Subject: Four-wheel robot base for our machine builders

We supply machine builders with ready-made subassemblies. Several of them now want a four-wheel autonomous robot chassis with a removable navigation unit on top, to build into their own delivery and inspection robots. We expect to sell 150 a year.

It will work in halls and on the paved yards around them. It must cross 20 mm door sills, climb and descend 15 degree ramps with its load, travel at 1.5 m/s and turn round in an aisle 1 m wide. Things 50 mm high may lie between its wheels. An emergency stop from top speed, loaded and on the level, must end within 0.5 m, and the stop control must bear a hand's push of 100 N. The chassis needs IP22; the navigation unit may be open.

Complete but without load, it may be 700 mm long, 650 mm wide and 550 mm high, and weigh 35 kg. It has to run for 3 hours on a 25.2 V battery. Our customers' chargers give 29.4 V at 5 A.

With the navigation unit off, the deck must carry 10 kg of the customer's equipment, held by M4 screws whose spacing differs from one customer to the next. When the unit goes back on, its sensors must return to within 1 mm.

The navigation set is fixed:
- Laser scanner: 55.5 mm square, 51 mm high, four M2.5 on a 43 mm square. It must see all round.
- Depth camera: 162 x 40 x 29 mm, one M6 from below, facing forward.
- Display: 13.3 inch, 303 x 188 mm, VESA 75, readable from behind.
- Computer: 150 x 170 mm, 52 mm high on its feet, four M4 on 124 x 144 mm, 12 V, 25 W.

---

**What each wheel has to do**

At the limits of the brief, with load and navigation unit both aboard, the robot weighs 35 + 10 = 45 kg, so each wheel carries 110 N. I count three times that, 330 N, for a knock. The 15 degree ramp takes 45 × 9.81 × sin 15° = 114 N. On a wheel of 85 mm radius that is 2.4 N m at each of four. A 20 mm sill takes 110 N × 55 mm = 6 N m while a wheel climbs.

**Turning in a one-metre aisle**

Steered wheels lose here. With a 460 mm wheelbase and 35 degrees of lock, the turning radius is 460 / tan 35° = 657 mm, too much for the aisle. I drive the two sides at different speeds instead, and the robot turns on the spot.

The tyres then scrub sideways. With wheelbase and track almost equal (460 and 457 mm) and a friction of 0.8, each wheel needs 0.71 × 0.8 × 110 N × 0.085 m = 5.3 N m for the length of the turn. That sets the motor: 5 N m rated and 15 N m peak, at up to 225 rpm.

**Motors in the wheels**

Geared motors in the body would need jointed shafts to sprung wheels. Two of them end to end, at 120 mm each, would also fill a body 246 mm wide inside, where battery and drives have to lie. I put a direct-drive motor in each wheel. Its stator is 101 mm across and 28 mm long, so 5 N m asks for a shear of 5 / (2π × 0.0505² × 0.028) = 11 kPa in the air gap, which is moderate without forced cooling.

Two 6203 bearings stand 44 mm apart with the tyre's middle between them. The outer one locates the wheel; the inner one slides on its journal. The C45 axle is hollow for the cable. At the upright it sees 330 N × 39 mm on a 16 mm section with an 8 mm bore, or 34 MPa. A key takes the peak torque into the aluminium upright: 15 N m / 8 mm over 17 × 1.1 mm is 100 MPa. Two M8 set screws stand in a flat with closed ends, so the wheel stays on if they slacken.

**Keeping four tyres flat on the floor**

On rigid axles, a sill under one wheel unloads another. A single swinging arm would tilt its wheel by the full 20 degrees that the arm turns. Two equal 140 mm arms, 70 mm apart, keep the wheel upright through 43 mm of travel: 33 mm up and 10 mm down from ride height.

The wheel stands 66 mm outside its pivots, so a knock puts 330 × 66 / 70 = 311 N across into each arm. On two polymer bushes of 6 × 10 mm that is about 3 MPa; the lower inner pivot also takes the shock's push and sees about twice that. Peak torque pushes with 15 N m / 85 mm = 176 N at the floor, 135 mm under the upper outer pivot, and so puts 176 × 135 / 70 = 340 N along the lower pins, which the bush flanges take. Over the arm's 140 mm that push also levers 340 × 140 / 64 = 744 N across each lower inner bush, or 12 MPa. Under a knock the lower arm bends most where the shock's pin crosses it: 330 N × 25 mm on two legs 15 mm wide gives 12 MPa. Both arms are milled from 12 mm 6061 plate.

The spring has fifteen coils of 2.8 mm wire and a rate of 3.3 N/mm. It moves 0.57 as far as the wheel. With the navigation unit still on, a 10 kg load would therefore sink the body 22 mm and leave only 11 mm of upward travel. A threaded collar, turned down 13 mm, restores the height.

With the load's centre over an end rail, 178 mm from the middle, each near wheel takes 98 N × 408 / 460 / 2 = 43 N of it, and its collar has to go down 43 / 0.57 / 3.3 = 23 mm. A 50 mm thread on the shock body would stop it at 15 mm, so the thread is 60 mm long and allows 25 mm. At full bump the spring is then squeezed by 63 mm, to 56 mm, and pushes with 207 N. That puts 630 MPa into the wire, and the coils would only close at 48 mm. Nine coils of 2.5 mm wire have the same rate but would see 880 MPa, more than half of the roughly 1550 MPa at which such wire breaks.

**A body that bolts together true**

A welded frame would need machining after welding to bring sixteen pivot seats into line. I bolt each axle's box together from milled bulkheads and pivot blocks, with dowels through the inner bulkhead, and join the two boxes with a tub of bent 2 mm 5052 sheet.

The wheels stand 52 mm beyond the tub's end screws. With 221 N on an axle, floor and deck share a couple of 221 × 52 / 139 = 83 N. The deck is therefore part of the structure, and is screwed to both end plates through the rails. The battery lies in the middle. The drives sit on the tub's floor, which cools them.

**Fixing points nobody can foresee**

A grid of tapped holes would pierce the deck over the electronics and still miss somebody's spacing. A frame of slotted rails takes M4 nuts along its four sides, and the customer needs no holes in the deck. The side rails' slots stay 245 mm apart, too far for narrow equipment. Two loose cross rails of the same section, 260 mm long, therefore come with each chassis, with four slot nuts of their own. They lie across the side rails at any distance from each other. The hood's four screws and slot nuts, free while the hood is off, hold them through 8 mm access holes in their slots. Water leaves through shallow notches under the side rails. The battery hatch inside the frame lies on a foam seal.

**Sensors that come back to their place**

The navigation unit is a hood of bent sheet on its own base. Two 6 mm pins, 220 mm apart, enter 6.2 mm holes in the left rail, and four M4 screws hold it, driven through windows in its sides. The scanner stands highest: its turning head starts 30 mm above the display's top edge.

**Processes for 150 a year**

Flat and folded parts are laser-cut 5052, which needs no tools of its own. Most parts that hold pivots, bearings or threads are milled or turned from 6061. Nose, tail and control panel are sintered PA12, because grooves, wells and pegs cost no tooling there, and the radio antenna works through nylon. Only the tyre gets a mould; 600 a year justify one. Stators, rotors, bearings, drives, battery, switchgear and sensors are bought.

**Cables across a moving joint**

Each motor's lead leaves the axle, parts at a plug on the lower arm close to the pivot, and enters the body through a grommet. The loop is short because the arm hardly moves there. The plug passes through the upright, so a motor comes off without cutting its lead.

**Stopping, and going downhill**

On a stop the drives brake first, and a delayed relay then cuts the power. At 39 kg, rated torque gives 235 N and 6 m/s², so 2 m/s ends in 0.33 m. Down the ramp with 45 kg, the motors would return 114 N × 2 m/s = 228 W at top speed. If the battery is full, that is too much for the two 100 W resistors on the end plates. The controller therefore holds 1.5 m/s downhill, which leaves them 114 × 1.5 = 171 W. It knows a descent by the motors braking at steady speed.

**Assembly and service**

Wheels and shocks are built first, then each axle box around its end plate. The boxes go into the tub, followed by wiring, shelves, cover, rails, battery and hatch. The hood goes on last. To change a motor, the upper outer pin is pulled and the upright swung out, because the shock's foot blocks the plug otherwise.

**Check against the brief**

- Size: met without the wheel brakes, which may add 650 − 563 = 87 mm of width at most. Length is 630 mm. Width is 532 mm, and 563 mm with the arms at full bump. Height is 478 mm, and 488 mm at full droop.
- Mass: about 29 kg without the wheel brakes, estimated; to be weighed with them.
- Speed: met, 2.0 m/s.
- Ramp: climbing is met, 2.1 N m per wheel at 39 kg against 5 N m rated. On a long descent with a full battery the resistors take 171 W of their 200 W, at 45 kg and the 1.5 m/s that the controller holds; to be tested. Both drives hang on one supply, so the test must also show that neither resistor takes more than its 100 W.
- Aisle: met, 0.82 m swept at full bump.
- Objects between the wheels: met, 58 mm under the uprights and 96 mm under the body at full bump; only the motor housings hang lower, within 9 mm of the tyres.
- Sills: torque suffices; to be tested.
- Stop within 0.5 m: 0.33 m calculated at 39 kg, needing a grip of 0.6, and 0.38 m at 45 kg. That leaves 0.12 m, or 0.06 s at 2 m/s, for switch, controller and drives to react. Their delay has to be worked out and the stop tested; if they are slower, the top speed must come down.
- 100 N on the stop switch: to be tested. Taken as a 94 mm beam, the panel's 4 mm floor sees about 20 MPa beside the switch's hole, but its posts pass much of the push to the tail's 2 mm floor.
- IP22: to be tested.
- Three hours: 25.2 V × 15.6 Ah = 393 Wh allows 131 W on average; to be tested, with the wheel brakes held open.
- Charger: met, seven cells at 4.2 V.
- 10 kg on deck: met from the deck's middle to the middle of any rail, with the collars reset. Centred over a corner of the frame, the load would need 30 mm of collar travel where there are 25 mm, and the body would stand 9 mm low at that wheel. Whether customers need that place is still to be asked; if so, the thread must grow by 5 mm and the spring be checked again for closing.
- M4 at any spacing: not met by the model yet. Spacing is free along each rail, but equipment narrower than 245 mm needs the two loose cross rails, which are still to be drawn.
- Sensor return: met, within 0.6 mm at the camera's far end.
- Navigation set: met; every unit has its own screw pattern and the scanner looks over the rest.
- 150 a year: the processes suit it; not costed.

One weak spot can't stay: holding the robot on a slope is missed. There is no parking brake: with the power off the motors are shorted, and on a slope the robot creeps, at an estimated 0.2 m/s on 15 degrees, so it must be chocked. Each wheel needs a spring-applied brake that closes without current, rated for twice the ramp's 2.4 N m; it may add width, and must be tried on the ramp, fully loaded. Its place has to be worked out first, because only 1 mm lies between hub and upright. Four such coils at about 20 W each would take 80 W of the 131 W that three hours allow, so once open they must be held at reduced current.

I accept two others. The hood has to come off to reach the battery. Extra slot nuts go in only with a rail corner removed.

The model that follows has neither the wheel brakes nor the two loose cross rails yet, and isn't released without them.

design.py (build123d, millimetres) builds the pieces and their assembly, and ends with product, the parts list, where each made piece names the folder of its shop programs. Its other words: bodies: what moves as one, the first standing still; joins: how the copies of a body hold; joints: a tree, each at 0 in the pose drawn; stops: copies that meet at the end of a range; loops: pins that close a linkage; rolls: how it runs on the floor; springs: their two ends; cables: drawn only; order: each copy with the way it comes from, and how far; show: about six seconds of the product at work; along: threaded on before the wire is fixed; carries: the load of its use; yearly: how many are made in a year; spec: the ratings, loads, sizes and flows of such a product; drives: what moves each axis; tools: tool points with their payload. Part 1 of 4:

FILE: design.py
"""Four-wheel skid-steer robot chassis with its sensor hood. x to its left, y to its rear, z up."""

import functools
from math import atan2, cos, degrees, hypot, radians, sin, tan

from build123d import *


# ---------------------------------------------------------------- fasteners and sheet
PITCH = {2.5: 0.45, 3: 0.5, 4: 0.7, 5: 0.8, 6: 1.0, 8: 1.25}
CLEAR = {2.5: 2.9, 3: 3.4, 4: 4.5, 5: 5.5, 6: 6.6}
SINK = 2.24  # ISO 10642 head across, in diameters
CLINCH_HOLE, STANDOFF_HOLE = {3: 4.2, 4: 5.4}, {3: 4.2, 4: 7.1}
INSERT_D, INSERT_DEPTH = 4, 8
SHEET, BEND_R = 2, 2
LEAD_IN = 0.4
FIT = 0.04  # slip fits, off the shaft
PRESS = 0.03
SPIGOT_PLAY, STATOR_PRESS, BEARING_PRESS, SMALL_PRESS = 0.1, 0.08, 0.01, 0.04
SHEET_PLAY, PRINT_PLAY = 0.5, 0.6  # beside bent sheet and sintered nylon

# ---------------------------------------------------------------- axes
TYRE_R = 85
WHEEL_Y = 230
ARM_L, PIVOT_X, PIVOT_GAP = 140, 45, 70
DROOP = 33  # arms below level at ride height
DROOP_MIN, DROOP_MAX = 18, 38
AXLE_UP, WHEEL_OUT = 20, 66  # the wheel's middle from the lower outer pivot
KNUCKLE_X = PIVOT_X + ARM_L * cos(radians(DROOP))
KNUCKLE_Z = TYRE_R - AXLE_UP
LOW_Z = KNUCKLE_Z + ARM_L * sin(radians(DROOP))
HIGH_Z = LOW_Z + PIVOT_GAP
BOX_Z = LOW_Z + PIVOT_GAP / 2
WHEEL_X = KNUCKLE_X + WHEEL_OUT

# ---------------------------------------------------------------- wheel; z is outboard from its middle
TYRE_HALF, SHOULDER_R = 23.5, 4.5
CROWN = [(TYRE_R, 2), (84.3, 8.5), (81, TYRE_HALF)]  # the tread's ribs lie on cones
TYRE_STRETCH = 1.4  # its bore is moulded 2 % under the rim
TYRE_HOLES, TYRE_HOLE_R, TYRE_HOLE_D, TYRE_WEB = 36, 73, 7.6, 6
SIPE_HOLE_R, SIPE_HOLE_D, SIPE_HOLE_FLOOR = 76, 2, 19
TREAD_BLOCKS, TREAD_DEPTH, TREAD_GROOVE = 16, 1, 1.4
RIM_R, RIM_BORE_R, RIM_HALF = 66, 56, 18
RIM_KEYS, RIM_KEY_D = 12, 6  # ribs in the tyre's bore fill grooves in the rim and carry the torque
RING_CORD, RING_SEAT_R, RING_SEAT = 1.5, 57.2, 2
COVER_R, COVER_FLANGE, COVER_BOLT_R, COVER_BOLTS, COVER_TAP = 67.5, 21, 61, 6, 9
DRUM_R, DRUM_Z, DRUM_EDGE = 54, 32, 4
SPIGOT_Z, COVER_ROOM_R, COVER_FLOOR, COVER_WEB = 14.2, 51, 28.5, 20
COVER_RIB, COVER_STEP_R = 4, 37
CAP_R, CAP_SEAT, CAP_FLANGE, CAP_BOLT_R = 33.5, 25, 27, 28
BOSS_R, CAP_TOP, BUTTON_R, BUTTON_TOP, MOAT_R, MOAT_Z = 23, 36, 7.5, 37.5, 12, 34.5
CAP_ROOM, INNER_BOSS_Z = 33, 38
HUB_RING, CAP_TAP, CAP_TAP_BOSS = (44, 1.2), 5, (32, 15.5)  # the cap's O-ring seat and blind holes
BEARING = (17, 40, 12)  # 6203
BEARING_BOSS_R, BEARING_LIP_R = 25, 18
OUTER_BEARING_Z, INNER_BEARING_Z = CAP_SEAT - BEARING[2], -31
BEARING_FLOAT = 0.3  # the outer bearing alone locates the wheel; the inner one slides on its journal
SEAL_D, SEAL_W = 28, 6  # DIN 3760
MAGNET_D, MAGNET_H = 6, 2.5
STACK_HALF, STATOR_R, STATOR_BORE_R, SLOTS, POLES = 14, 50.5, 30, 27, 30
YOKE_R, TOOTH_W, COIL_HALF = 35, 4, 19
CARRIER_FLANGE_R, CARRIER_ROOM_R, CARRIER_BACK, CARRIER_WEB = 34, 26.5, -22.5, (-5, 9)
CARRIER_HUB = (12, OUTER_BEARING_Z - 0.2)  # it keeps the carrier between collar and bearing
LEAD_NOTCH = (10, 7.5)
AXLE_D, AXLE_FLAT, AXLE_BORE, AXLE_COLLAR_D, AXLE_SEAT_D = 16, 7, 8, 22, 20
AXLE_START, AXLE_SHOULDER, AXLE_END = -69, -39, 28
AXLE_COLLAR_Z = INNER_BEARING_Z + BEARING[2] + BEARING_FLOAT
JOURNAL_D, SLIDING_JOURNAL_D = BEARING[0] + 0.01, BEARING[0] - 0.02  # k5 under the outer bearing, f6 under the inner
STUB_NOSE, SEAL_RAMP = (0.6, 1.5), 1.7  # lead-ins for the upright, and of 17 degrees for bearing and lip seal
STUB_KEY, STUB_KEY_SINK, STUB_KEYWAY_TO = (22, 5, 3), 1.9, 9.2  # DIN 6885-3; it carries the motor's torque into the upright
STUB_KEY_Z = (AXLE_START + AXLE_SHOULDER) / 2
CLIP_GROOVE = (16.2, 1.1)  # DIN 471 for 17
KEY_W, KEY_L, KEY_SINK, KEY_Z = 6, 14, 3.5, 3  # DIN 6885
LEAD_SLOT, LEAD_SLOT_Z = (11, 7), -12
PHASE_WIRE, NOTCH_Z = 2.2, -17  # 1.5 mm2 in PTFE
PHASE_RUNS = [(1.2, 1.9, -12.3, 1.2), (1.2, -0.4, -10, 3.6), (-1.2, -0.4, -10, -1.2)]  # x and y in the bore, z in the slot, x in the carrier's notch
AXLE_GROMMET_L = 12  # it grips the motor's lead in the axle's mouth and keeps water out
HALL_RUN, ENCODER_RUN = (-1.2, 1.9, -12.3, -3.6), -2.6
BOARD_T = 1.6
HALL_R, HALL_SPAN, HALL_BOLT_R, HALL_BOLT_ANGLE, HALL_AT = (26.5, 50), 80, 30.5, 28, 150
HALL_PLUG = (41, -29)
ENCODER_D = 16  # bearing and circlip pass over it
WHEEL_TURN = (36, 77, 0, -3)

# ---------------------------------------------------------------- wishbones and upright
ARM_W, ARM_T = 72, 12
PIN_D, PIN_TAP = 6, 10
TOMMY_D = 2.5  # a bar through the inner pin holds it while its screw is turned
BUSH_D, BUSH_L, BUSH_FLANGE_D, BUSH_FLANGE = 8, 10, 12, 1
END_PLAY = 0.2
UPRIGHT_W, UPRIGHT_T = 50, 14
LUG_X, LUG_H, LUG_ROOT = WHEEL_OUT + AXLE_SHOULDER, 30, 7
AXLE_SCREWS, AXLE_SCREW_D, AXLE_SCREW_L = (5, 19), 8, 16  # set screws at 6 N m; they stand in the axle's flat, whose closed ends keep the wheel on
FLAT_Z = [x - WHEEL_OUT + s * (AXLE_SCREW_D / 2 + END_PLAY) for x, s in zip(AXLE_SCREWS, (-1, 1))]
SEAT_FLOOR_X, PLUG_WAY_D = WHEEL_OUT + AXLE_START, 13  # the axle stops on a step in its seat, which lets the motor's plug through
FORK_W, LOWER_FORK, UPPER_FORK, FORK_R = UPRIGHT_W + 2 * BUSH_FLANGE + END_PLAY, 16, 9.5, 3.5
NOTCH_W, NOTCH_DEPTH, WINDOW_R = 48, 8, 5
LOWER_WINDOW_W, LOWER_WINDOWS = 42, ((26, 68), (81, ARM_L + 10))
UPPER_WINDOW_W, UPPER_WINDOWS = 44, ((26, 101), (114, 127))
SCALLOP_R, SCALLOP_END = 17, 111
CLIP_AT, CLIP_REACH, CLIP_TAP, CLIP_WALL, MOTOR_CABLE = (20, 18), 12, 7, 1.2, 7
CLIP_TURN = 12  # it aims the motor's lead past the shock's foot, and the chassis lead at its grommet
COUPLING_D, COUPLING_OUT, COUPLING_NOSE, COUPLING_TAIL = 12, 20, (9, 10), 4  # the motor's cable parts on the lower arm, outboard of the clip
MOTOR_SOCKET_L, MOTOR_PLUG_L = 28, 16
COUPLING_UP = CLIP_WALL + COUPLING_D / 2
LEAD_BOW = [(106, 6.5, 5, 0.7, -0.3), (88, 17, 7.5, 0.3, 0.4)]  # places of the motor's lead on the lower arm, and its slopes across and up
PIN_LOCK_Y, PIN_LOCK_TAP = 29, 4.5  # a set screw holds the shock's pin from below
BOX_L = ARM_W + 2 * BUSH_FLANGE + END_PLAY

# ---------------------------------------------------------------- shock; lower parts from the lower eye, upper parts from the upper
SHOCK_ON_ARM = 115
SHOCK_TOP = (80, 239)
SHOCK_FOOT_Y, SHOCK_TOP_Y = 13, -9  # from the wheel's axis toward the robot's end


def shock_eye(droop):
    return PIVOT_X + SHOCK_ON_ARM * cos(radians(droop)), LOW_Z - SHOCK_ON_ARM * sin(radians(droop))


def shock_length(droop):
    return hypot(SHOCK_FOOT_Y - SHOCK_TOP_Y, *(a - b for a, b in zip(shock_eye(droop), SHOCK_TOP)))


SHOCK_L = shock_length(DROOP)
BUMP, REBOUND = SHOCK_L - shock_length(DROOP_MIN), shock_length(DROOP_MAX) - SHOCK_L
EYE_PIN, EYE_BORE, EYE_D, EYE_W, EYE_NECK, EYE_CORNER = 5, 5.1, 18, 4, 10.5, 6
EYE_RING, BALL_D, BALL_W = (13, 6), 11.1, 8  # spherical bearing GE5-PW in each eye
EYE_SEAT = EYE_RING[0] - SMALL_PRESS
SEAT_D, SEAT_Z, SEAT_TOP = 25, 26, 30
SPRING_D, SPRING_WIRE, SPRING_COILS, SPRING_FREE = 25, 2.8, 15, 119
BODY_D, BODY_PITCH, BODY_TOP, BODY_L, BODY_THREAD = 18, 1, -14, 91, 60  # the collars go 13 further down for the full payload, and 23 if it stands over an end rail
BODY_BORE, BODY_FLOOR = 13, 2
SHOCK_CAP_D, SHOCK_CAP_TOP, SHOCK_CAP_END, CAP_RING = 22, -11, -24, (16, 1.2)
COLLAR_D, COLLAR_H, COLLAR_Z, COLLAR_EDGE = 27, 4, -49, 0.7  # two knurled rings, locked against each other
GUIDE_D, GUIDE_L, GUIDE_PROUD = 10, 10, 1.5
ROD_RING, ROD_RINGS = (7.4, 2), 2  # the upper ring holds the oil and the lower one wipes the rod
ROD_D, ROD_PLAY, ROD_THREAD, ROD_THREAD_L, ROD_RELIEF = 5, 0.05, 4, 11, 1.5
ROD_RAMP = (0.3, 1.1)  # 15 degrees, for the rings
BUFFER_D, BUFFER_L = 8.5, 5  # under the piston; at 220 N/mm it stops a dropping wheel with 420 N
PISTON_H, PISTON_BORE, ORIFICE_D, ORIFICE_R = 5, 4.1, 1.2, 5  # in 300 cSt silicone oil, with 2 ml of air left for the rod
SPACER_D = 8
SEAL_Z = BODY_TOP - BODY_L + BODY_FLOOR
GUIDE_Z = SEAL_Z + ROD_RINGS * ROD_RING[1]
CYLINDER_Z = GUIDE_Z + GUIDE_L - GUIDE_PROUD
ROD_L = round(SHOCK_L + GUIDE_Z + GUIDE_L + REBOUND + BUFFER_L - SEAT_TOP, 1)
BUMPER_L = round(SHOCK_L + BODY_TOP - BODY_L - BUMP - SEAT_TOP, 1)
SPRING_L = SHOCK_L + COLLAR_Z - SEAT_Z
SHORT_SPACER, LONG_SPACER = ((LOWER_WINDOW_W - BALL_W - END_PLAY) / 2 + s * SHOCK_FOOT_Y for s in (-1, 1))

# ---------------------------------------------------------------- bulkheads; drawn for the rear end
BULKHEAD_HALF, BULKHEAD_EAR, BULKHEAD_WAIST = (54, 45), 23, (35, 15)
OUTER_T, INNER_T = 6, 10
OUTER_SEAT, INNER_SEAT, SEAT_SPARE = 2, 6.5, 0.5  # depth of the pins' seats
BLOCK_X, BLOCK_T, BLOCK_TAP = 30, 10, 12
DOWEL_D, DOWEL_L, DOWEL_Z, DOWEL_SEAT = 4, 24, 22, 9  # through the inner bulkhead, into end plate and pivot block
DOWEL_SLOT = 5  # each of these is placed by one round hole and clocked by a slot that points at it
BLOCK_POCKET, GROMMET_HOLE, GROMMET_Z = (44, 56, 7), 11, -20
BELLY_SCREW_Y, TRUNK_D, TRUNK_EDGE = 15, 32, 1
TRUNK_RUN = (6, BOX_Z - 9)  # where a motor's lead lies in the trunk
TOWER_W, TOWER_FOOT, TOWER_H, TOWER_EYE_R, TOWER_KNEE, TOWER_FORK, TOWER_SCREW_Y = 30, 38, 12, 8, 59, 69, -SHOCK_TOP_Y
BOX_TOP = BOX_Z + BULKHEAD_HALF[1]
END_T = 10
END_Y = WHEEL_Y - BOX_L / 2 - INNER_T
BOX_SCREWS = [(s * BLOCK_X, e * PIVOT_GAP / 2) for s in (1, -1) for e in (1, -1)]
BOX_DOWELS = [(s * BLOCK_X, e * DOWEL_Z) for s in (1, -1) for e in (1, -1)]
BOX_PINS = [(s * PIVOT_X, e * PIVOT_GAP / 2) for s in (1, -1) for e in (1, -1)]

# ---------------------------------------------------------------- body; heights from the floor
DECK_Z, BODY_X, CREASE_Z, LIP_X, LIP_Z, LIP_END = 275, 193, 231, 154, 189, 130
SIDE_Y, NOSE_X, NOSE_Y = 184.5, 82, 296.5
TUB_X, TUB_Z, TUB_CHAMFER = 125, 132, 28
TUB_TOP, TUB_FLANGE, TUB_NOTCH_Z = 215, 20, LIP_Z - 4
TUB_DRAIN, TUB_DRAIN_D = (80, 65), 4
EDGE_Y = 178  # the screws in the edges of end plates and wing plates
END_X, WING_GAP, WING_T, WING_LEAD_IN = 127, 1, 8, 3  # the cover carries the wing plates, and is lowered over tub and end plates with them
END_POCKET = (20, 114, 222, 259)  # from and to, across and up
LID_SCREW_X, NOSE_SCREW, PANEL_SCREW, SLOPE_SCREW = 179, (80, 280), (50.5, 214), 9
TUB_SCREW_X = (-70, 0, 70)
PEG, PEG_D, PEG_L = (150, 250), 8, 6
LEAD_HOLE, LEAD_HOLE_D, END_WEB = (0, 250), 20, 3
FITTING_Y, FITTING_DOWN, FITTING_D = 133, 28, 22
HATCH, HATCH_SCREW = (224, 320), (98, 151)
HATCH_OPENING, OPENING_CORNER = (178, 304), 10  # battery, drives and the screws of all that stands on the shelves lie under it
SEAL_STRIP, SEAL_BACK, HATCH_LIFT = (6, 3), 1, 2  # soft foam round the opening; standoffs let the hatch squeeze it by a third
HATCH_NOTCH = (12, 40)  # for a finger, behind the left rail
BAND_Z, BAND_X, BAND_CHAMFER, BAND_CORNER = 224, 190, 6.5, 12
BAND_WALL, BAND_FLOOR = 2, 2
GROOVES, GROOVE_PITCH, GROOVE_W, GROOVE_DEPTH = 7, 5.8, 2.2, 1.5
LIGHT_Z, LIGHT_RECESS, LIGHT_Y, LIGHT = 256, (140, 20), 279, (98, 10, 2)
BROW_X, BROW_Y = 70, 293
PANEL_RIM, PANEL_FLOOR = (59, 208, 25, 277), (47, 229, 15, 258)  # half width, front, corner, height
PANEL_WALL, PANEL_BASE = 2.5, 4  # the floor bears a hand on the stop switch
PANEL_POST = (16, 284)
PANEL_BLEND, PANEL_LIP = 6, (80, 4, 2)  # water runs out past both ends of the lip
READOUT, KNOB_Y = (40, 15), 266
SOCKET_AT, SOCKET_D, PLUG_D = (33, 280), 16, 11  # behind the display's edge, open above and to the rear
SOCKET_H, PLUG_H, PLUG_LATCH = 2, 10, 0.4  # the plug stays under the stop switch when that is pressed
RAIL_W, RAIL_H, RAIL_X, RAIL_CORNER = 15, 10, 122.5, 6
SLOT_MOUTH, SLOT_W, SLOT_LIP, SLOT_FLOOR, SLOT_NUT_H = 4.5, 8, 2, 3.5, 2.2  # for M4 slot nuts, 7 wide
SIDE_RAIL_SCREWS, END_RAIL_SCREWS, RAIL_ACCESS = (-135, 0, 135), (-70, 70), 7
RAIL_GAP = 0.3
RAIL_DRAIN, RAIL_DRAIN_Y = (20, 1.5), 155  # water leaves the frame under the side rails, below the top of the hatch's seal
PILOT_D, PILOT_L, PILOT_STUD, PILOT_Y, PILOT_PLAY = 6, 5, 5, 110, 0.2  # two pins under the hood find holes in the left rail
SIDE_RAIL_L, END_RAIL_L = (2 * (half - RAIL_GAP) - RAIL_W for half in (EDGE_Y, RAIL_X))
UNDER_DECK, TUB_FLOOR = DECK_Z - SHEET, TUB_Z + SHEET
COVER_SECTION = [(LIP_END, LIP_Z), (LIP_X, LIP_Z), (BODY_X, CREASE_Z), (BODY_X, DECK_Z)]
TUB_SECTION = [(TUB_X - TUB_CHAMFER, TUB_Z), (TUB_X, TUB_Z + TUB_CHAMFER), (TUB_X, TUB_TOP), (TUB_X - TUB_FLANGE, TUB_TOP)]

# ---------------------------------------------------------------- what the tub holds
BATTERY, PAD_T, PAD_SQUEEZED = (170, 110, 78), 6, 4
STRAP_W, STRAP_FOOT, STRAP_SCREW = 60, 74, (20, 67)
DRIVE, DRIVE_Y, DRIVE_SCREW = (150, 97, 28), 123.5, (66, 38)
SHELF, SHELF_Y, SHELF_SCREW = (242, 80), 115, (113, 30)
UNIT_SCREW_Y, UNIT_EAR = 28, 3
CONTACTOR_X, FUSE_X, BUS_X, BRANCH_X, CONVERTER_X, RECEIVER_X = -80, -42, -14, 18, 72, 60
WALL_UNIT, WALL_TAP = (77, 188), 6  # each end plate carries a braking resistor, which it cools, and a brake relay
RESISTOR, RESISTOR_FOOT, RESISTOR_SCREW = (66, 27, 24), 47, (17.5, 18.5)
RELAY, RELAY_FOOT, RELAY_SCREW = (50, 40, 24), 70, 30
CONTROLLER, CONTROLLER_X, CONTROLLER_SCREW, STANDOFF_L = (110, 76), -30, (50, 33), 8
PLUGS = {"supply": (-36, 30), "stop": (-22, 30), "coil": (-8, 30), "can": (8, 30), "link": (26, 30), "light": (-36, -30), "radio": (30, -30),
         "precharge": (5, -30), "brake": (17, -30)}  # on the controller
SHELF_TOP = TUB_TOP + SHEET
BATTERY_Z = TUB_FLOOR + PAD_SQUEEZED
ANTENNA, ANTENNA_AT = (40, 10, 1), (70, -263, BAND_Z + BAND_FLOOR)  # in the nylon nose, outside the metal body

# ---------------------------------------------------------------- sensor hood
RAIL_TOP = DECK_Z + RAIL_H
HOOD_X, HOOD_FOOT, HOOD_KNEE, HOOD_TOP_X, HOOD_TOP = 138, 288, 312, 102, 357
HOOD_TOP_Y, HOOD_Y, HOOD_SCREW = 128, 141, (132, 297)
HOOD_WINDOW, HOOD_WINDOW_DOWN = (77, 88), 7
HOOD_WINDOW_UP = 32
HOOD_HATCH, HOOD_NOTCH = (90, 130), (100, 18)
BASE_FLANGE, BASE_SCREW_Y, BASE_WINDOW = 20, 68, (170, 70, -105)  # the screws are reached through the hood's side windows
BASE_APRON, BASE_SLOT = (128, 174), 10
PROW_X, PROW_Y, PROW_Z, PROW_SLOPE, PROW_L, PROW_LIP, PROW_FLANGE = 51.5, 155, 386, 51.6, 110, 9, 20
WING_ANGLE, WING_TIP = 30, (30, 80)
WING_WINDOW = [(25, 26), (80, 43), (80, 67), (25, 84)]
VESA, VESA_DOWN = 75, 44
SENSOR_DECK, DECK_SCREW = (101, 304), (43, 145.5)
DECK_WINDOW = (50, 120)
BRIDGE_TOP, BRIDGE_KNEE = (52.5, 57.5, 426.5), (101, 66.5, 369)
BRIDGE_FOOT, BRIDGE_SCREW = 14, (91.5, 40)
BRIDGE_WINDOW = ((10, 35), (44, 39))
BRIDGE_ARCH = (63, 45, 4)
LIDAR, LIDAR_SCREW, LIDAR_LEAD = (55.5, 20, 51), 43, 42
LIDAR_BADGE, LIDAR_SEAMS, SEAM = (30, 8, 11), (41, 44.5), 0.4
CAMERA, CAMERA_Y, CAMERA_Z, LENSES = (162, 40, 29), -116, 411, (-39.5, 9.5, 34.5)
CAMERA_RIM, CAMERA_FOOT, CAMERA_NECK = (1.5, 3, 2), (46, 30, 3), (34, 22)
DISPLAY, DISPLAY_PAD, DISPLAY_BEZEL, DISPLAY_SCREW = (303, 188, 10), 3, 2.5, (138, 90)
COMPUTER, COMPUTER_Y, COMPUTER_SCREW, COMPUTER_FEET = (150, 170, 46), 35, (62, 72), 6
COMPUTER_LIP, COMPUTER_BOSS = (3, 6), (14, 74, 14)


# ================================================================ shared features
def four(x, y):
    return [(s * x, e * y) for s in (1, -1) for e in (1, -1)]


def polar(r, angle):
    return r * cos(radians(angle)), r * sin(radians(angle))


def ring_of(r, count, start=0):
    return [polar(r, start + 360 * k / count) for k in range(count)]


def facing(point, way):
    """A place at point whose z axis points along way."""
    return Plane(point, z_dir=way).location


def both_sides(half):
    return [*half, *[(-x, *rest) for x, *rest in reversed(half)]]


def across(half):
    return [*half, *[(x, -y, *r) for x, y, *r in reversed(half)]]


def outline(corners):
    """A polygon; a corner (x, y, r) is rounded."""
    with BuildSketch() as shape:
        Polygon(*[c[:2] for c in corners], align=None)
        for x, y, *r in corners:
            if r:
                fillet(shape.vertices().sort_by_distance((x, y, 0))[0], r[0])
    return shape.sketch


def inset(corners, by):
    """An open line of corners moved to its left."""
    ways = [(Vector(b) - Vector(a)).normalized() for a, b in zip(corners, corners[1:])]
    lefts = [Vector(-w.Y, w.X) for w in (ways[0], *ways, ways[-1])]
    moved = [Vector(c) + (a + b) * (by / (1 + a.dot(b))) for c, a, b in zip(corners, lefts, lefts[1:])]
    return [(p.X, p.Y) for p in moved]


def folded(corners):
    """The section of a bent sheet whose metal lies left of these corners."""
    near, far = list(corners), inset(corners, SHEET)
    for k in range(1, len(corners) - 1):
        a, b, c = map(Vector, corners[k - 1:k + 2])
        left = (b - a).cross(c - b).Z > 0
        near[k], far[k] = (*near[k], BEND_R + SHEET * left), (*far[k], BEND_R + SHEET * (not left))
    return outline(near + far[::-1])


def turned(corners, mode=Mode.ADD):
    """Revolves corners (r, z) about z."""
    revolve(Plane.XZ * outline(corners), Axis.Z, mode=mode)


def setback(angle):
    return (BEND_R + SHEET) * tan(radians(angle / 2))


def flange(corner, angle, span, shape):
    """Bends the sheet down about the y axis of corner, from span[0] to span[1], and adds a flange with these further corners."""
    back = setback(angle)
    root = Plane(corner.from_local_coords((-back, 0, 0)), x_dir=corner.y_dir, z_dir=corner.x_dir)
    revolve(root * outline([(span[0], 0), (span[0], -SHEET), (span[1], -SHEET), (span[1], 0)]), Axis(corner.from_local_coords((-back, 0, -BEND_R - SHEET)), corner.y_dir), angle)
    face = Plane(corner.location * Rot(0, angle, 0))
    extrude(face * outline([(back, span[1]), (back, span[0]), *shape]), SHEET, dir=-face.z_dir)
    return face


def pierce(face, shape, depth=2 * SHEET):
    extrude(face * shape, depth, both=True, mode=Mode.SUBTRACT)


def drill(places, d, depth, sink=0.0):
    """Flat-bottomed or through holes into places that face outward, countersunk to a diameter of sink."""
    mouth = [(sink / 2, 0), (d / 2, (d - sink) / 2)] if sink else [(d / 2, 0)]
    with BuildPart() as bit:
        turned([(0, 0), *mouth, (d / 2, -depth), (0, -depth)])
    add([place * bit.part for place in places], mode=Mode.SUBTRACT)


def dowel_slot(places, depth):
    """Slots with a lead-in, along the x of places that face outward."""
    with BuildPart() as cutter:
        with BuildSketch() as slot:
            SlotOverall(DOWEL_SLOT, DOWEL_D)
        extrude(slot.sketch, -depth)
        with BuildSketch(Plane.XY.rotated((180, 0, 0))) as mouth:
            SlotOverall(DOWEL_SLOT + 2 * LEAD_IN, DOWEL_D + 2 * LEAD_IN)
        extrude(mouth.sketch, LEAD_IN, taper=45)
    add([place * cutter.part for place in places], mode=Mode.SUBTRACT)


def tap_drill(d, depth):
    """Diameter and depth of the hole under a blind thread."""
    return round(d - PITCH[d], 2), depth + 3 * PITCH[d]


def tap(places, d, depth):
    core, deep = tap_drill(d, depth)
    with BuildPart() as bit:
        turned([(0, 0), (d / 2, 0), (d / 2, -depth), (core / 2, -depth), (core / 2, -deep), (0, -deep - 0.3 * core)])
    add([place * bit.part for place in places], mode=Mode.SUBTRACT)


def on_top(points, z):
    return [Pos(x, y, z) for x, y in points]


def underneath(points, z):
    return [facing((x, y, z), (0, 0, -1)) for x, y in points]


def block(size, at=(0, 0, 0), r=0.0, mode=Mode.ADD):
    """A box that stands on at, with upright edges of radius r."""
    with BuildSketch(Plane.XY.offset(at[2])) as plan:
        with Locations(at[:2]):
            RectangleRounded(*size[:2], r) if r else Rectangle(*size[:2])
    extrude(plan.sketch, size[2], mode=mode)


def post(d, z0, z1, at=(0, 0), mode=Mode.ADD):
    with Locations((*at, (z0 + z1) / 2)):
        Cylinder(d / 2, abs(z1 - z0), mode=mode)


# ================================================================ wheel
def tyre_section():
    bore, ledge = RIM_R - TYRE_STRETCH, COVER_R + 0.2
    half = [*CROWN[:2], (*CROWN[2], SHOULDER_R), (ledge + 0.8, TYRE_HALF), (ledge, COVER_FLANGE), (ledge, RIM_HALF), (bore, RIM_HALF)]
    return across(half)


def tread_block():
    """The grooves of one repeat of the tread, laid flat: x round the tyre, y across it."""
    lines = [[(-10, 0), (10, 0)]]
    for s in (1, -1):
        for y, jog in ((3.5, 3), (10.5, 3.5)):
            lines.append([(-15, s * (y + jog)), (-9, s * (y + jog)), (-6.5, s * y), (6.5, s * y), (9, s * (y + jog)), (15, s * (y + jog))])
        lines += [[(x, s * 14), (x, s * 19)] for x in (-3.5, 0, 3.5)]
    return [outline(inset(line, TREAD_GROOVE / 2) + inset(line, -TREAD_GROOVE / 2)[::-1]) for line in lines]


KEY_SPOTS = ring_of(RIM_R, RIM_KEYS, 180 / RIM_KEYS)


def make_tyre():
    with BuildPart() as grooves:
        extrude(Plane.YZ.offset(TYRE_R - 8) * Sketch(tread_block()), 10, dir=(1, 0, 0))
        turned(across([*[(r - TREAD_DEPTH, z) for r, z in CROWN], (RIM_R, TYRE_HALF)]), Mode.SUBTRACT)
    with BuildPart() as core_pins:
        for s in (1, -1):
            with Locations(facing((TYRE_HOLE_R, 0, s * TYRE_WEB / 2), (0, 0, s))):
                Cone(TYRE_HOLE_D / 2 - 0.5, TYRE_HOLE_D / 2, TYRE_HALF, align=(Align.CENTER, Align.CENTER, Align.MIN))
            post(SIPE_HOLE_D, s * SIPE_HOLE_FLOOR, s * (TYRE_HALF + 1), polar(SIPE_HOLE_R, 180 / TYRE_HOLES))
    with BuildPart() as tyre:
        turned(tyre_section())
        with Locations(KEY_SPOTS):
            Cylinder((RIM_KEY_D + SMALL_PRESS) / 2, 2 * RIM_HALF)
        with PolarLocations(0, TYRE_HOLES, 120 / TYRE_HOLES):
            add(core_pins.part, mode=Mode.SUBTRACT)
        with PolarLocations(0, TREAD_BLOCKS, 180 / TREAD_BLOCKS):
            add(grooves.part, mode=Mode.SUBTRACT)
    return tyre.part


COVER_HOLES = ring_of(COVER_BOLT_R, COVER_BOLTS)
CAP_HOLES = ring_of(CAP_BOLT_R, 3)


def make_rim():
    half = [(RIM_R, RIM_HALF - 1), (RIM_R - 0.6, RIM_HALF), (RING_SEAT_R + LEAD_IN, RIM_HALF), (RING_SEAT_R, RIM_HALF - LEAD_IN), (RING_SEAT_R, RIM_HALF - RING_SEAT), (RIM_BORE_R, RIM_HALF - RING_SEAT)]
    with BuildPart() as rim:
        turned(half + [(r, -z) for r, z in reversed(half)])
        drill(on_top(KEY_SPOTS, RIM_HALF), RIM_KEY_D, 2 * RIM_HALF)
        tap(on_top(COVER_HOLES, RIM_HALF) + underneath(COVER_HOLES, -RIM_HALF), 4, COVER_TAP)
    return rim.part


def cover_edge():
    """Spigot, flange and drum, which both covers share."""
    spigot = RIM_BORE_R - SPIGOT_PLAY / 2
    return [(spigot - LEAD_IN, SPIGOT_Z), (spigot, SPIGOT_Z + LEAD_IN), (spigot, RIM_HALF), (COVER_R, RIM_HALF), (COVER_R, COVER_FLANGE - 0.6), (COVER_R - 0.6, COVER_FLANGE), (DRUM_R, COVER_FLANGE, 1), (DRUM_R, DRUM_Z, DRUM_EDGE)]


def make_outer_cover():
    seat, lip, ring, mouth = (BEARING[1] - BEARING_PRESS) / 2, OUTER_BEARING_Z - 1, HUB_RING[0] / 2, CAP_SEAT - HUB_RING[1]
    with BuildPart() as cover:
        turned([*cover_edge(), (CAP_R + 1, DRUM_Z), (CAP_R, DRUM_Z - 1), (CAP_R, CAP_SEAT), (ring, CAP_SEAT), (ring, mouth), (seat + LEAD_IN, mouth), (seat, mouth - LEAD_IN), (seat, OUTER_BEARING_Z), (BEARING_LIP_R, OUTER_BEARING_Z),
                (BEARING_LIP_R, lip), (BEARING_BOSS_R, lip), (BEARING_BOSS_R, CAP_TAP_BOSS[1]), CAP_TAP_BOSS, (CAP_TAP_BOSS[0], COVER_WEB), (COVER_ROOM_R, COVER_WEB), (COVER_ROOM_R, SPIGOT_Z)])
        with BuildSketch(Plane.XY.offset(COVER_WEB)) as pockets:  # ribs between
            Circle(COVER_ROOM_R)
            Circle(COVER_STEP_R, mode=Mode.SUBTRACT)
            with PolarLocations(COVER_ROOM_R, COVER_BOLTS):
                Rectangle(COVER_ROOM_R, COVER_RIB, mode=Mode.SUBTRACT)
            fillet(pockets.vertices(), 4.5)
        extrude(amount=COVER_FLOOR - COVER_WEB, mode=Mode.SUBTRACT)
        drill(on_top(COVER_HOLES, COVER_FLANGE), CLEAR[4], COVER_FLANGE - RIM_HALF)
        tap(on_top(CAP_HOLES, CAP_SEAT), 3, CAP_TAP)
    return cover.part


def make_inner_cover():
    seat, floor = (BEARING[1] - BEARING_PRESS) / 2, -INNER_BEARING_Z
    mouth = floor - BEARING[2]
    with BuildPart() as cover:
        turned([*cover_edge(), (BOSS_R, DRUM_Z, 1), (BOSS_R, INNER_BOSS_Z, 2), (SEAL_D / 2 + LEAD_IN, INNER_BOSS_Z), (SEAL_D / 2, INNER_BOSS_Z - LEAD_IN), (SEAL_D / 2, floor + 1), (BEARING_LIP_R, floor + 1), (BEARING_LIP_R, floor),
                (seat, floor), (seat, mouth + LEAD_IN), (seat + LEAD_IN, mouth), (BEARING_BOSS_R, mouth), (BEARING_BOSS_R, COVER_FLOOR), (COVER_ROOM_R, COVER_FLOOR), (COVER_ROOM_R, SPIGOT_Z)])
        drill(on_top(COVER_HOLES, COVER_FLANGE), CLEAR[4], COVER_FLANGE - RIM_HALF)
    return cover.part


def make_hub_cap():
    edge = CAP_R - 0.1
    with BuildPart() as cap:
        turned([(BEARING_LIP_R, CAP_SEAT), (edge - LEAD_IN, CAP_SEAT), (edge, CAP_SEAT + LEAD_IN), (edge, CAP_FLANGE), (BOSS_R, CAP_FLANGE, 1), (BOSS_R, CAP_TOP, 2.5), (MOAT_R, CAP_TOP), (MOAT_R, MOAT_Z), (BUTTON_R, MOAT_Z),
                (BUTTON_R, BUTTON_TOP, 1), (0, BUTTON_TOP), (0, CAP_ROOM), (BEARING_LIP_R, CAP_ROOM)])
        drill(underneath([(0, 0)], CAP_ROOM), MAGNET_D + 0.1, MAGNET_H)
        drill(on_top(CAP_HOLES, CAP_FLANGE), CLEAR[3], CAP_FLANGE - CAP_SEAT)
    return cap.part


def make_axle():
    end, journal, collar, seat, bore, c = (AXLE_D - FIT) / 2, JOURNAL_D / 2, AXLE_COLLAR_D / 2, (AXLE_SEAT_D + PRESS) / 2, AXLE_BORE / 2, LEAD_IN
    back, groove, sliding = AXLE_COLLAR_Z, CLIP_GROOVE[0] / 2, SLIDING_JOURNAL_D / 2
    with BuildPart() as axle:
        turned([(bore, AXLE_START), (end - STUB_NOSE[0], AXLE_START), (end, AXLE_START + STUB_NOSE[1]), (end, AXLE_SHOULDER), (sliding, AXLE_SHOULDER + SEAL_RAMP), (sliding, back),
                (collar, back), (collar, CARRIER_WEB[0]), (seat, CARRIER_WEB[0]),
                (seat, OUTER_BEARING_Z - c), (seat - c, OUTER_BEARING_Z), (journal, OUTER_BEARING_Z), (journal, CAP_SEAT), (groove, CAP_SEAT), (groove, CAP_SEAT + CLIP_GROOVE[1]), (journal, CAP_SEAT + CLIP_GROOVE[1]),
                (journal, AXLE_END - c), (journal - c, AXLE_END), (bore, AXLE_END)])
        block((AXLE_D, 2, FLAT_Z[1] - FLAT_Z[0]), (0, AXLE_FLAT + 1, FLAT_Z[0]), mode=Mode.SUBTRACT)
        for side, floor, z, size in ((1, AXLE_SEAT_D / 2 - KEY_SINK, KEY_Z, (KEY_L, KEY_W)), (1, 0, LEAD_SLOT_Z, LEAD_SLOT), (-1, AXLE_D / 2 - STUB_KEY_SINK, STUB_KEY_Z, STUB_KEY[:2])):
            with BuildSketch(Plane.XZ.offset(-side * floor)):
                with Locations((0, z)):
                    SlotOverall(*size, rotation=90)
            extrude(amount=-side * collar, mode=Mode.SUBTRACT)
    return axle.part


HALL_HOLES = [polar(HALL_BOLT_R, s * HALL_BOLT_ANGLE) for s in (1, -1)]
CARRIER_HOLES = [polar(HALL_BOLT_R, HALL_AT + s * HALL_BOLT_ANGLE) for s in (1, -1)]
KEYWAY_TO = AXLE_SEAT_D / 2 + 2.8


def make_stator_carrier():
    seat, bore, (back, front) = STATOR_BORE_R + STATOR_PRESS / 2, AXLE_SEAT_D / 2, CARRIER_WEB
    with BuildPart() as carrier:
        turned([(bore + LEAD_IN, back), (CARRIER_ROOM_R, back), (CARRIER_ROOM_R, CARRIER_BACK), (CARRIER_FLANGE_R, CARRIER_BACK), (CARRIER_FLANGE_R, -STACK_HALF), (seat, -STACK_HALF), (seat, STACK_HALF - 1), (seat - 0.5, STACK_HALF),
                (CARRIER_ROOM_R, STACK_HALF), (CARRIER_ROOM_R, front), (CARRIER_HUB[0], front), CARRIER_HUB, (bore, CARRIER_HUB[1]), (bore, back + LEAD_IN)])
        block((KEY_W, KEYWAY_TO, CARRIER_HUB[1] - back), (0, KEYWAY_TO / 2, back), mode=Mode.SUBTRACT)
        block((LEAD_NOTCH[0], CARRIER_FLANGE_R, LEAD_NOTCH[1]), (0, CARRIER_FLANGE_R, CARRIER_BACK), mode=Mode.SUBTRACT)
        tap(underneath(CARRIER_HOLES, CARRIER_BACK), 2.5, 6)
    return carrier.part


def hall_outline():
    with BuildSketch() as shape:
        Circle(HALL_R[1])
        Circle(HALL_R[0], mode=Mode.SUBTRACT)
        Polygon((0, 0), polar(2 * HALL_R[1], -HALL_SPAN / 2), polar(2 * HALL_R[1], HALL_SPAN / 2), align=None, mode=Mode.INTERSECT)
    return shape.sketch


def make_hall_board():
    with BuildPart() as board:
        extrude(hall_outline(), BOARD_T)
        drill(on_top(HALL_HOLES, BOARD_T), 2.7, BOARD_T)
    return board.part


def make_stator():
    with BuildPart() as stator:
        with BuildSketch():
            Circle(STATOR_R)
            Circle(STATOR_R - 2, mode=Mode.SUBTRACT)
            with PolarLocations(STATOR_R, SLOTS, 180 / SLOTS):
                Rectangle(6, 2.5, mode=Mode.SUBTRACT)
            with PolarLocations((YOKE_R + STATOR_R - 2) / 2, SLOTS):
                Rectangle(STATOR_R - YOKE_R, TOOTH_W)
            Circle(YOKE_R)
            Circle(STATOR_BORE_R, mode=Mode.SUBTRACT)
        extrude(amount=STACK_HALF, both=True)
    return stator.part


def make_winding():
    with BuildPart() as coil:
        with BuildSketch(Plane.YZ.offset(YOKE_R + 1)):
            SlotOverall(2 * COIL_HALF, 2 * TOOTH_W, rotation=90)
            Rectangle(TOOTH_W, 2 * STACK_HALF, mode=Mode.SUBTRACT)
        extrude(amount=11)
    with BuildPart() as winding:
        turned([(YOKE_R + 0.3, -15.5), (YOKE_R + 2, -15.5), (YOKE_R + 2, -17.5), (YOKE_R + 0.3, -17.5)])
        with PolarLocations(0, SLOTS):
            add(coil.part)
    return winding.part


def make_rotor():
    with BuildPart() as rotor:
        with BuildSketch():
            Circle(RIM_BORE_R - FIT / 2)
            Circle(STATOR_R + 0.5, mode=Mode.SUBTRACT)
            with PolarLocations(STATOR_R + 1, POLES):
                Rectangle(4, 1, mode=Mode.SUBTRACT)
        extrude(amount=STACK_HALF, both=True)
    return rotor.part


def parallel_key(length, width, height):
    with BuildPart() as key:
        with BuildSketch():
            SlotOverall(length, width)
        extrude(amount=height)
    return key.part


def make_lead_bush():
    with BuildPart() as bush:
        with BuildSketch():
            SlotOverall(*LEAD_SLOT)
            SlotOverall(LEAD_SLOT[0] - 1, LEAD_SLOT[1] - 1, mode=Mode.SUBTRACT)
        extrude(amount=(AXLE_COLLAR_D - AXLE_BORE) / 2 + 1)
    return bush.part


def make_shaft_seal():
    shaft, case = BEARING[0] / 2, SEAL_D / 2
    with BuildPart() as seal:
        turned([(case, 0), (case, SEAL_W), (case - 1.5, SEAL_W), (case - 1.5, 1.5), (shaft + 2, 1.5), (shaft + 1.5, 5), (shaft - 0.1, 4.5), (shaft + 0.7, 0)])
    return seal.part


def make_circlip():
    with BuildPart() as clip:
        turned([(CLIP_GROOVE[0] / 2, 0), (10.4, 0), (10.4, 1), (CLIP_GROOVE[0] / 2, 1)])
        block((6, 2, 1), (9, 0, 0), mode=Mode.SUBTRACT)
    return clip.part


def make_encoder():
    with BuildPart() as encoder:
        turned([(0, 3), (ENCODER_D / 2, 3), (ENCODER_D / 2, 0), (AXLE_BORE / 2 - FIT, 0), (AXLE_BORE / 2 - FIT, -6), (2.5, -6), (2.5, 0), (0, 0)])
        block((5, 5, 1), (0, 0, 3))
    return encoder.part


# ================================================================ wishbones; x along the arm from its inner pivot
def arm_sides(x):
    return [facing((x, s * ARM_W / 2, 0), (0, s, 0)) for s in (1, -1)]


def wishbone(width, windows, fork):
    with BuildSketch(Plane.XZ) as side:
        with Locations((ARM_L / 2, 0)):
            SlotCenterToCenter(ARM_L, ARM_T)
    extrude(side.sketch, ARM_W / 2, both=True)
    for x0, x1, w, r in [(-20, NOTCH_DEPTH, NOTCH_W, FORK_R), (ARM_L - fork, ARM_L + 20, FORK_W, FORK_R), *[(*span, width, WINDOW_R) for span in windows]]:
        block((x1 - x0, w, ARM_T), ((x0 + x1) / 2, 0, -ARM_T / 2), r, Mode.SUBTRACT)
    drill(arm_sides(0), BUSH_D, ARM_W / 2, BUSH_D + 2 * LEAD_IN)
    drill(arm_sides(ARM_L), PIN_D, ARM_W / 2, PIN_D + 2 * LEAD_IN)


CLIP_HOLES = [(CLIP_AT[0], s * CLIP_AT[1]) for s in (1, -1)]
PIN_LOCK = [(SHOCK_ON_ARM, PIN_LOCK_Y)]


def make_lower_arm():
    with BuildPart() as arm:
        wishbone(LOWER_WINDOW_W, LOWER_WINDOWS, LOWER_FORK)
        drill(arm_sides(SHOCK_ON_ARM), EYE_PIN, ARM_W / 2, EYE_PIN + 2 * LEAD_IN)
        tap(on_top(CLIP_HOLES, ARM_T / 2), 3, CLIP_TAP)
        tap(underneath(PIN_LOCK, -ARM_T / 2), 3, PIN_LOCK_TAP)
    return arm.part


def make_upper_arm():
    with BuildPart() as arm:
        wishbone(UPPER_WINDOW_W, UPPER_WINDOWS, UPPER_FORK)
        post(2 * SCALLOP_R, -ARM_T / 2, ARM_T / 2, (SCALLOP_END - SCALLOP_R, 0), Mode.SUBTRACT)
    return arm.part


def make_upright():
    half, low, high = UPRIGHT_T / 2, AXLE_UP - LUG_H / 2, AXLE_UP + LUG_H / 2
    mouth, depth = [facing((LUG_X, 0, AXLE_UP), (1, 0, 0))], LUG_X - SEAT_FLOOR_X
    with BuildPart() as upright:
        with BuildSketch(Plane.XZ) as side:
            add(outline([(-half, 0), (0, 0), (0, low), (LUG_X, low, 5), (LUG_X, high, 5), (half, high, LUG_ROOT), (half, PIVOT_GAP), (-half, PIVOT_GAP)]))
            with Locations((0, 0), (0, PIVOT_GAP)):
                Circle(half)
            fillet(side.vertices().sort_by_distance((low, low, 0))[0], LUG_ROOT)
        extrude(amount=UPRIGHT_W / 2, both=True)
        drill([facing((0, s * UPRIGHT_W / 2, z), (0, s, 0)) for s in (1, -1) for z in (0, PIVOT_GAP)], BUSH_D, UPRIGHT_W / 2, BUSH_D + 2 * LEAD_IN)
        drill(mouth, AXLE_D, depth - 1, AXLE_D + 2 * LEAD_IN)
        drill(mouth, AXLE_D - 0.3, depth)
        drill(mouth, PLUG_WAY_D, LUG_X + half)
        block((LUG_X + half, STUB_KEYWAY_TO, STUB_KEY[1]), ((LUG_X - half) / 2, -STUB_KEYWAY_TO / 2, AXLE_UP - STUB_KEY[1] / 2), mode=Mode.SUBTRACT)
        drill([facing((x, UPRIGHT_W / 2, AXLE_UP), (0, 1, 0)) for x in AXLE_SCREWS], AXLE_SCREW_D, UPRIGHT_W / 2)
    return upright.part


INNER_PIN_L = BOX_L + OUTER_SEAT + INNER_SEAT - SEAT_SPARE
OUTER_PIN_L = ARM_W  # its screws seat on it, and leave the fork its play
TOMMY_HOLE = [facing((0, (PIN_D - FIT) / 2, INNER_PIN_L / 2), (0, 1, 0))]


def pivot_pin(length, tapped_ends, cross_holes=()):
    r = (PIN_D - FIT) / 2
    with BuildPart() as pin:
        turned([(0, 0), (r - 0.3, 0), (r, 0.3), (r, length - 0.3), (r - 0.3, length), (0, length)])
        tap((on_top([(0, 0)], length) + underneath([(0, 0)], 0))[:tapped_ends], 4, PIN_TAP)
        if cross_holes:
            drill(cross_holes, TOMMY_D, PIN_D)
    return pin.part


def make_inner_pin():
    return pivot_pin(INNER_PIN_L, 1, TOMMY_HOLE)


def make_outer_pin():
    return pivot_pin(OUTER_PIN_L, 2)


def make_bush():
    bore = PIN_D / 2 + 0.01
    with BuildPart() as bush:
        turned([(bore, BUSH_FLANGE), (BUSH_FLANGE_D / 2, BUSH_FLANGE), (BUSH_FLANGE_D / 2, 0), (BUSH_D / 2, 0), (BUSH_D / 2, BUSH_FLANGE - BUSH_L), (bore, BUSH_FLANGE - BUSH_L)])
    return bush.part


def make_cable_clip():
    reach, r = CLIP_REACH, COUPLING_UP
    with BuildPart() as clip:
        with BuildSketch(Plane.XZ):
            Polygon((-4, 0), (reach, 0), (reach, 2), (-4, 2), align=None)
            with Locations((reach, r)):
                Circle(r)
                Circle(COUPLING_D / 2, mode=Mode.SUBTRACT)
        extrude(amount=4, both=True)
        drill([Pos(0, 0, 2)], CLEAR[3], 2)
    return clip.part


def coupling_grip(length):
    """From the parting face at z = 0 to the cable."""
    r = COUPLING_D / 2
    turned([(0, 0), (r, 0), (r, length), (MOTOR_CABLE / 2 + 0.5, length + COUPLING_TAIL), (0, length + COUPLING_TAIL)])


def make_motor_socket():
    with BuildPart() as socket:
        coupling_grip(MOTOR_SOCKET_L)
        drill(underneath([(0, 0)], 0), *COUPLING_NOSE)
    return socket.part


def make_motor_plug():
    with BuildPart() as plug:
        coupling_grip(MOTOR_PLUG_L)
        post(COUPLING_NOSE[0], -COUPLING_NOSE[1], 0)
    return plug.part


# ================================================================ shock; z along it, y along its pins
def shock_eye_features():
    for s in (1, -1):
        block((2 * EYE_D, EYE_D, 2 * EYE_NECK), (0, s * (EYE_W + EYE_D) / 2, -EYE_NECK), mode=Mode.SUBTRACT)
    drill([facing((0, EYE_W / 2, 0), (0, 1, 0))], EYE_SEAT, EYE_W)


def make_rod_end():
    r, spigot = EYE_D / 2, SPRING_D / 2 - SPRING_WIRE - 0.25
    with BuildPart() as end:
        turned([(0, -r), (r, -r, EYE_CORNER), (r, EYE_NECK + 3), (10, SEAT_Z - 6), (SEAT_D / 2, SEAT_Z - 3.5), (SEAT_D / 2, SEAT_Z), (spigot, SEAT_Z), (spigot, SEAT_TOP - 0.8), (spigot - 0.8, SEAT_TOP), (0, SEAT_TOP)])
        shock_eye_features()
        tap([Pos(0, 0, SEAT_TOP)], ROD_THREAD, ROD_THREAD_L + 1.5)
    return end.part

def make_shock_cap():
    r, outer, thread, relief = EYE_D / 2, SHOCK_CAP_D / 2, BODY_D / 2, 2 * BODY_PITCH
    with BuildPart() as cap:
        turned([(0, r), (r, r, EYE_CORNER), (r, SHOCK_CAP_TOP), (outer - 1, SHOCK_CAP_TOP), (outer, SHOCK_CAP_TOP - 1), (outer, SHOCK_CAP_END), (thread, SHOCK_CAP_END), (thread, BODY_TOP - relief),
                (thread + 0.2, BODY_TOP - relief), (thread + 0.2, BODY_TOP), (CAP_RING[0] / 2, BODY_TOP), (CAP_RING[0] / 2, BODY_TOP + CAP_RING[1]), (0, BODY_TOP + CAP_RING[1])])
        shock_eye_features()
    return cap.part


def reamed_end(r, floor):
    """The step that a reamer leaves above a blind bore's floor."""
    return [(r - 0.15, floor), (r - 0.15, floor + 1), (r, floor + 1)]


def make_shock_body():
    r, bore, low = BODY_D / 2, BODY_BORE / 2, BODY_TOP - BODY_L
    with BuildPart() as body:
        turned([(bore, BODY_TOP), (r - 0.6, BODY_TOP), (r, BODY_TOP - 0.6), (r, low + 1), (r - 1, low), (CLEAR[5] / 2, low), (CLEAR[5] / 2, SEAL_Z), (ROD_RING[0] / 2, SEAL_Z), (ROD_RING[0] / 2, GUIDE_Z),
                *reamed_end(GUIDE_D / 2, GUIDE_Z), (GUIDE_D / 2, CYLINDER_Z), *reamed_end(bore, CYLINDER_Z)])
    return body.part


def make_collar():
    r, c = COLLAR_D / 2, COLLAR_EDGE
    with BuildPart() as collar:
        turned([(BODY_D / 2, 0), (r - c, 0), (r, c), (r, COLLAR_H - c), (r - c, COLLAR_H), (BODY_D / 2, COLLAR_H)])
    return collar.part


def make_rod_guide():
    r, bore = (GUIDE_D + SMALL_PRESS) / 2, (ROD_D + ROD_PLAY) / 2
    with BuildPart() as guide:
        turned([(bore, 0), (r - 0.4, 0), (r - 0.4, 1.2), (r, 2), (r, GUIDE_L), (bore, GUIDE_L)])
    return guide.part


def make_shock_rod():
    r, thread, relief = ROD_D / 2, ROD_THREAD / 2, ROD_THREAD / 2 - 0.5
    end = [(relief, 0), (relief, -ROD_RELIEF), (thread, -ROD_RELIEF), (thread, 0.5 - ROD_THREAD_L), (thread - 0.5, -ROD_THREAD_L), (0, -ROD_THREAD_L)]
    with BuildPart() as rod:
        turned([(r, ROD_RAMP[1]), (r - ROD_RAMP[0], 0), *end, *[(x, ROD_L - z) for x, z in reversed(end)], (r, ROD_L)])
    return rod.part


ORIFICES = ring_of(ORIFICE_R, 2)


def make_piston():
    r = BODY_BORE / 2 - FIT
    with BuildPart() as piston:
        turned([(PISTON_BORE / 2, 0), (r, 0), (r, PISTON_H - 0.3), (r - 0.3, PISTON_H), (PISTON_BORE / 2, PISTON_H)])
        drill(on_top(ORIFICES, PISTON_H), ORIFICE_D, PISTON_H)
    return piston.part


def tube(outer, bore, length):
    with BuildPart() as piece:
        post(outer, 0, length)
        post(bore, 0, length, mode=Mode.SUBTRACT)
    return piece.part


def make_spring():
    return tube(SPRING_D, SPRING_D - 2 * SPRING_WIRE, SPRING_L)


def make_short_spacer():
    return tube(SPACER_D, EYE_BORE, SHORT_SPACER)


def make_long_spacer():
    return tube(SPACER_D, EYE_BORE, LONG_SPACER)


def make_eye_ring():
    with BuildPart() as ring:
        Cylinder(EYE_RING[0] / 2, EYE_RING[1])
        Sphere((BALL_D + 0.1) / 2, mode=Mode.SUBTRACT)
    return ring.part


def make_eye_ball():
    with BuildPart() as ball:
        Sphere(BALL_D / 2)
        Cylinder(BALL_D, BALL_W, mode=Mode.INTERSECT)
        Cylinder((EYE_PIN + FIT) / 2, BALL_D, mode=Mode.SUBTRACT)
    return ball.part


# ================================================================ bulkheads; x across, y up, z toward the end of the robot
def bulkhead(thickness):
    (x, y), (waist, neck) = BULKHEAD_HALF, BULKHEAD_WAIST
    extrude(outline(both_sides([(x, -y, 8), (x, -BULKHEAD_EAR, 4), (waist, -neck, 5), (waist, neck, 5), (x, BULKHEAD_EAR, 4), (x, y, 8)])), thickness)


def make_outer_bulkhead():
    with BuildPart() as plate:
        bulkhead(OUTER_T)
        drill(on_top(BOX_SCREWS, OUTER_T), CLEAR[5], OUTER_T, 5 * SINK)
        drill(on_top(BOX_PINS, OUTER_T), CLEAR[4], OUTER_T, 4 * SINK)
        drill(underneath(BOX_PINS, 0), PIN_D, OUTER_SEAT, PIN_D + 2 * LEAD_IN)
    return plate.part


def make_inner_bulkhead():
    with BuildPart() as plate:
        bulkhead(INNER_T)
        drill(on_top(BOX_SCREWS, INNER_T), CLEAR[5], INNER_T)
        drill(on_top(BOX_PINS, INNER_T), PIN_D, INNER_SEAT, PIN_D + 2 * LEAD_IN)
        drill(on_top(BOX_DOWELS, INNER_T), DOWEL_D, INNER_T, DOWEL_D + 2 * LEAD_IN)
        drill([Pos(0, 0, INNER_T)], TRUNK_D, INNER_T, TRUNK_D + 2 * TRUNK_EDGE)
    return plate.part


BLOCK_LOW = SHEET - BULKHEAD_HALF[1]
BLOCK_TAPS = [([facing((e * BOX_L / 2, s * PIVOT_GAP / 2, 0), (e, 0, 0)) for e in (1, -1) for s in (1, -1)], 5, BLOCK_TAP),
              ([facing((e * 2 * TOWER_SCREW_Y, BULKHEAD_HALF[1], 0), (0, 1, 0)) for e in (1, 0, -1)], 4, 10),
              ([facing((e * BELLY_SCREW_Y, BLOCK_LOW, 0), (0, -1, 0)) for e in (1, -1)], 3, 8)]
BLOCK_DOWELS, BLOCK_SLOTS = ([Plane((e * BOX_L / 2, s * DOWEL_Z, 0), x_dir=(0, 1, 0), z_dir=(e, 0, 0)).location for e in (1, -1)] for s in (1, -1))


def make_pivot_block():
    """x along the robot, y up, z toward its middle."""
    with BuildPart() as wall:
        block((BOX_L, BULKHEAD_HALF[1] - BLOCK_LOW, BLOCK_T), (0, SHEET / 2, -BLOCK_T / 2))
        block(BLOCK_POCKET, (0, 0, BLOCK_T / 2 - BLOCK_POCKET[2]), 6, Mode.SUBTRACT)
        drill([Pos(0, GROMMET_Z, BLOCK_T / 2)], GROMMET_HOLE, BLOCK_T)
        drill(BLOCK_DOWELS, DOWEL_D, DOWEL_SEAT, DOWEL_D + 2 * LEAD_IN)
        dowel_slot(BLOCK_SLOTS, DOWEL_SEAT)
        for holes in BLOCK_TAPS:
            tap(*holes)
    return wall.part


def make_grommet(web, hole=GROMMET_HOLE):
    r = hole / 2
    with BuildPart() as grommet:
        turned([(r - 1.5, -1.5), (r + 1.2, -1.5), (r + 1.2, 0), (r, 0), (r, web), (r + 1.2, web), (r, web + 1.5), (r - 1.5, web + 1.5)])
    return grommet.part


BELLY_HOLES = four(BLOCK_X, BELLY_SCREW_Y)
TOWER_HOLES = four(BLOCK_X, TOWER_SCREW_Y)
TOWER_EYE = (SHOCK_TOP[0], SHOCK_TOP[1] - BOX_TOP)


def make_belly_plate():
    with BuildPart() as plate:
        block((2 * BLOCK_X + BLOCK_T, BOX_L - 0.6, SHEET), r=2)
        drill(on_top(BELLY_HOLES, SHEET), CLEAR[3], SHEET)
    return plate.part


def make_shock_tower():
    (x, z), r = TOWER_EYE, TOWER_EYE_R
    with BuildPart() as tower:
        with BuildSketch(Plane.XZ):
            add(outline(both_sides([(TOWER_FOOT + 4, 0, 4), (TOWER_KNEE + 4, z - r, 8), (x, z - r), (x, z + r), (TOWER_KNEE, z + r, 8), (TOWER_FOOT, TOWER_H, 8)])))
            with Locations((x, z), (-x, z)):
                Circle(r)
        extrude(amount=TOWER_W / 2, both=True)
        for s in (1, -1):
            block((40, BALL_W + END_PLAY, z + r), (s * (TOWER_FORK + 20), 0, 0), FORK_R, Mode.SUBTRACT)
        drill([facing((s * x, TOWER_W / 2, z), (0, 1, 0)) for s in (1, -1)], EYE_BORE, TOWER_W)
        drill(on_top(TOWER_HOLES, TOWER_H), CLEAR[4], TOWER_H)
    return tower.part


# ================================================================ body; the large parts are drawn about the robot's own origin, wing plate, hatch, seal and rails about their own
def on_slope(side, y, down, depth=0.0):
    """A place on the cover's lower side, so far down from the crease and so deep under its skin."""
    way = Vector(side * (LIP_X - BODY_X), 0, LIP_Z - CREASE_Z).normalized()
    out = Vector(-side * way.Z, 0, side * way.X)
    return Plane(Vector(side * BODY_X, y, CREASE_Z) + way * down - out * depth, x_dir=-way, z_dir=out).location
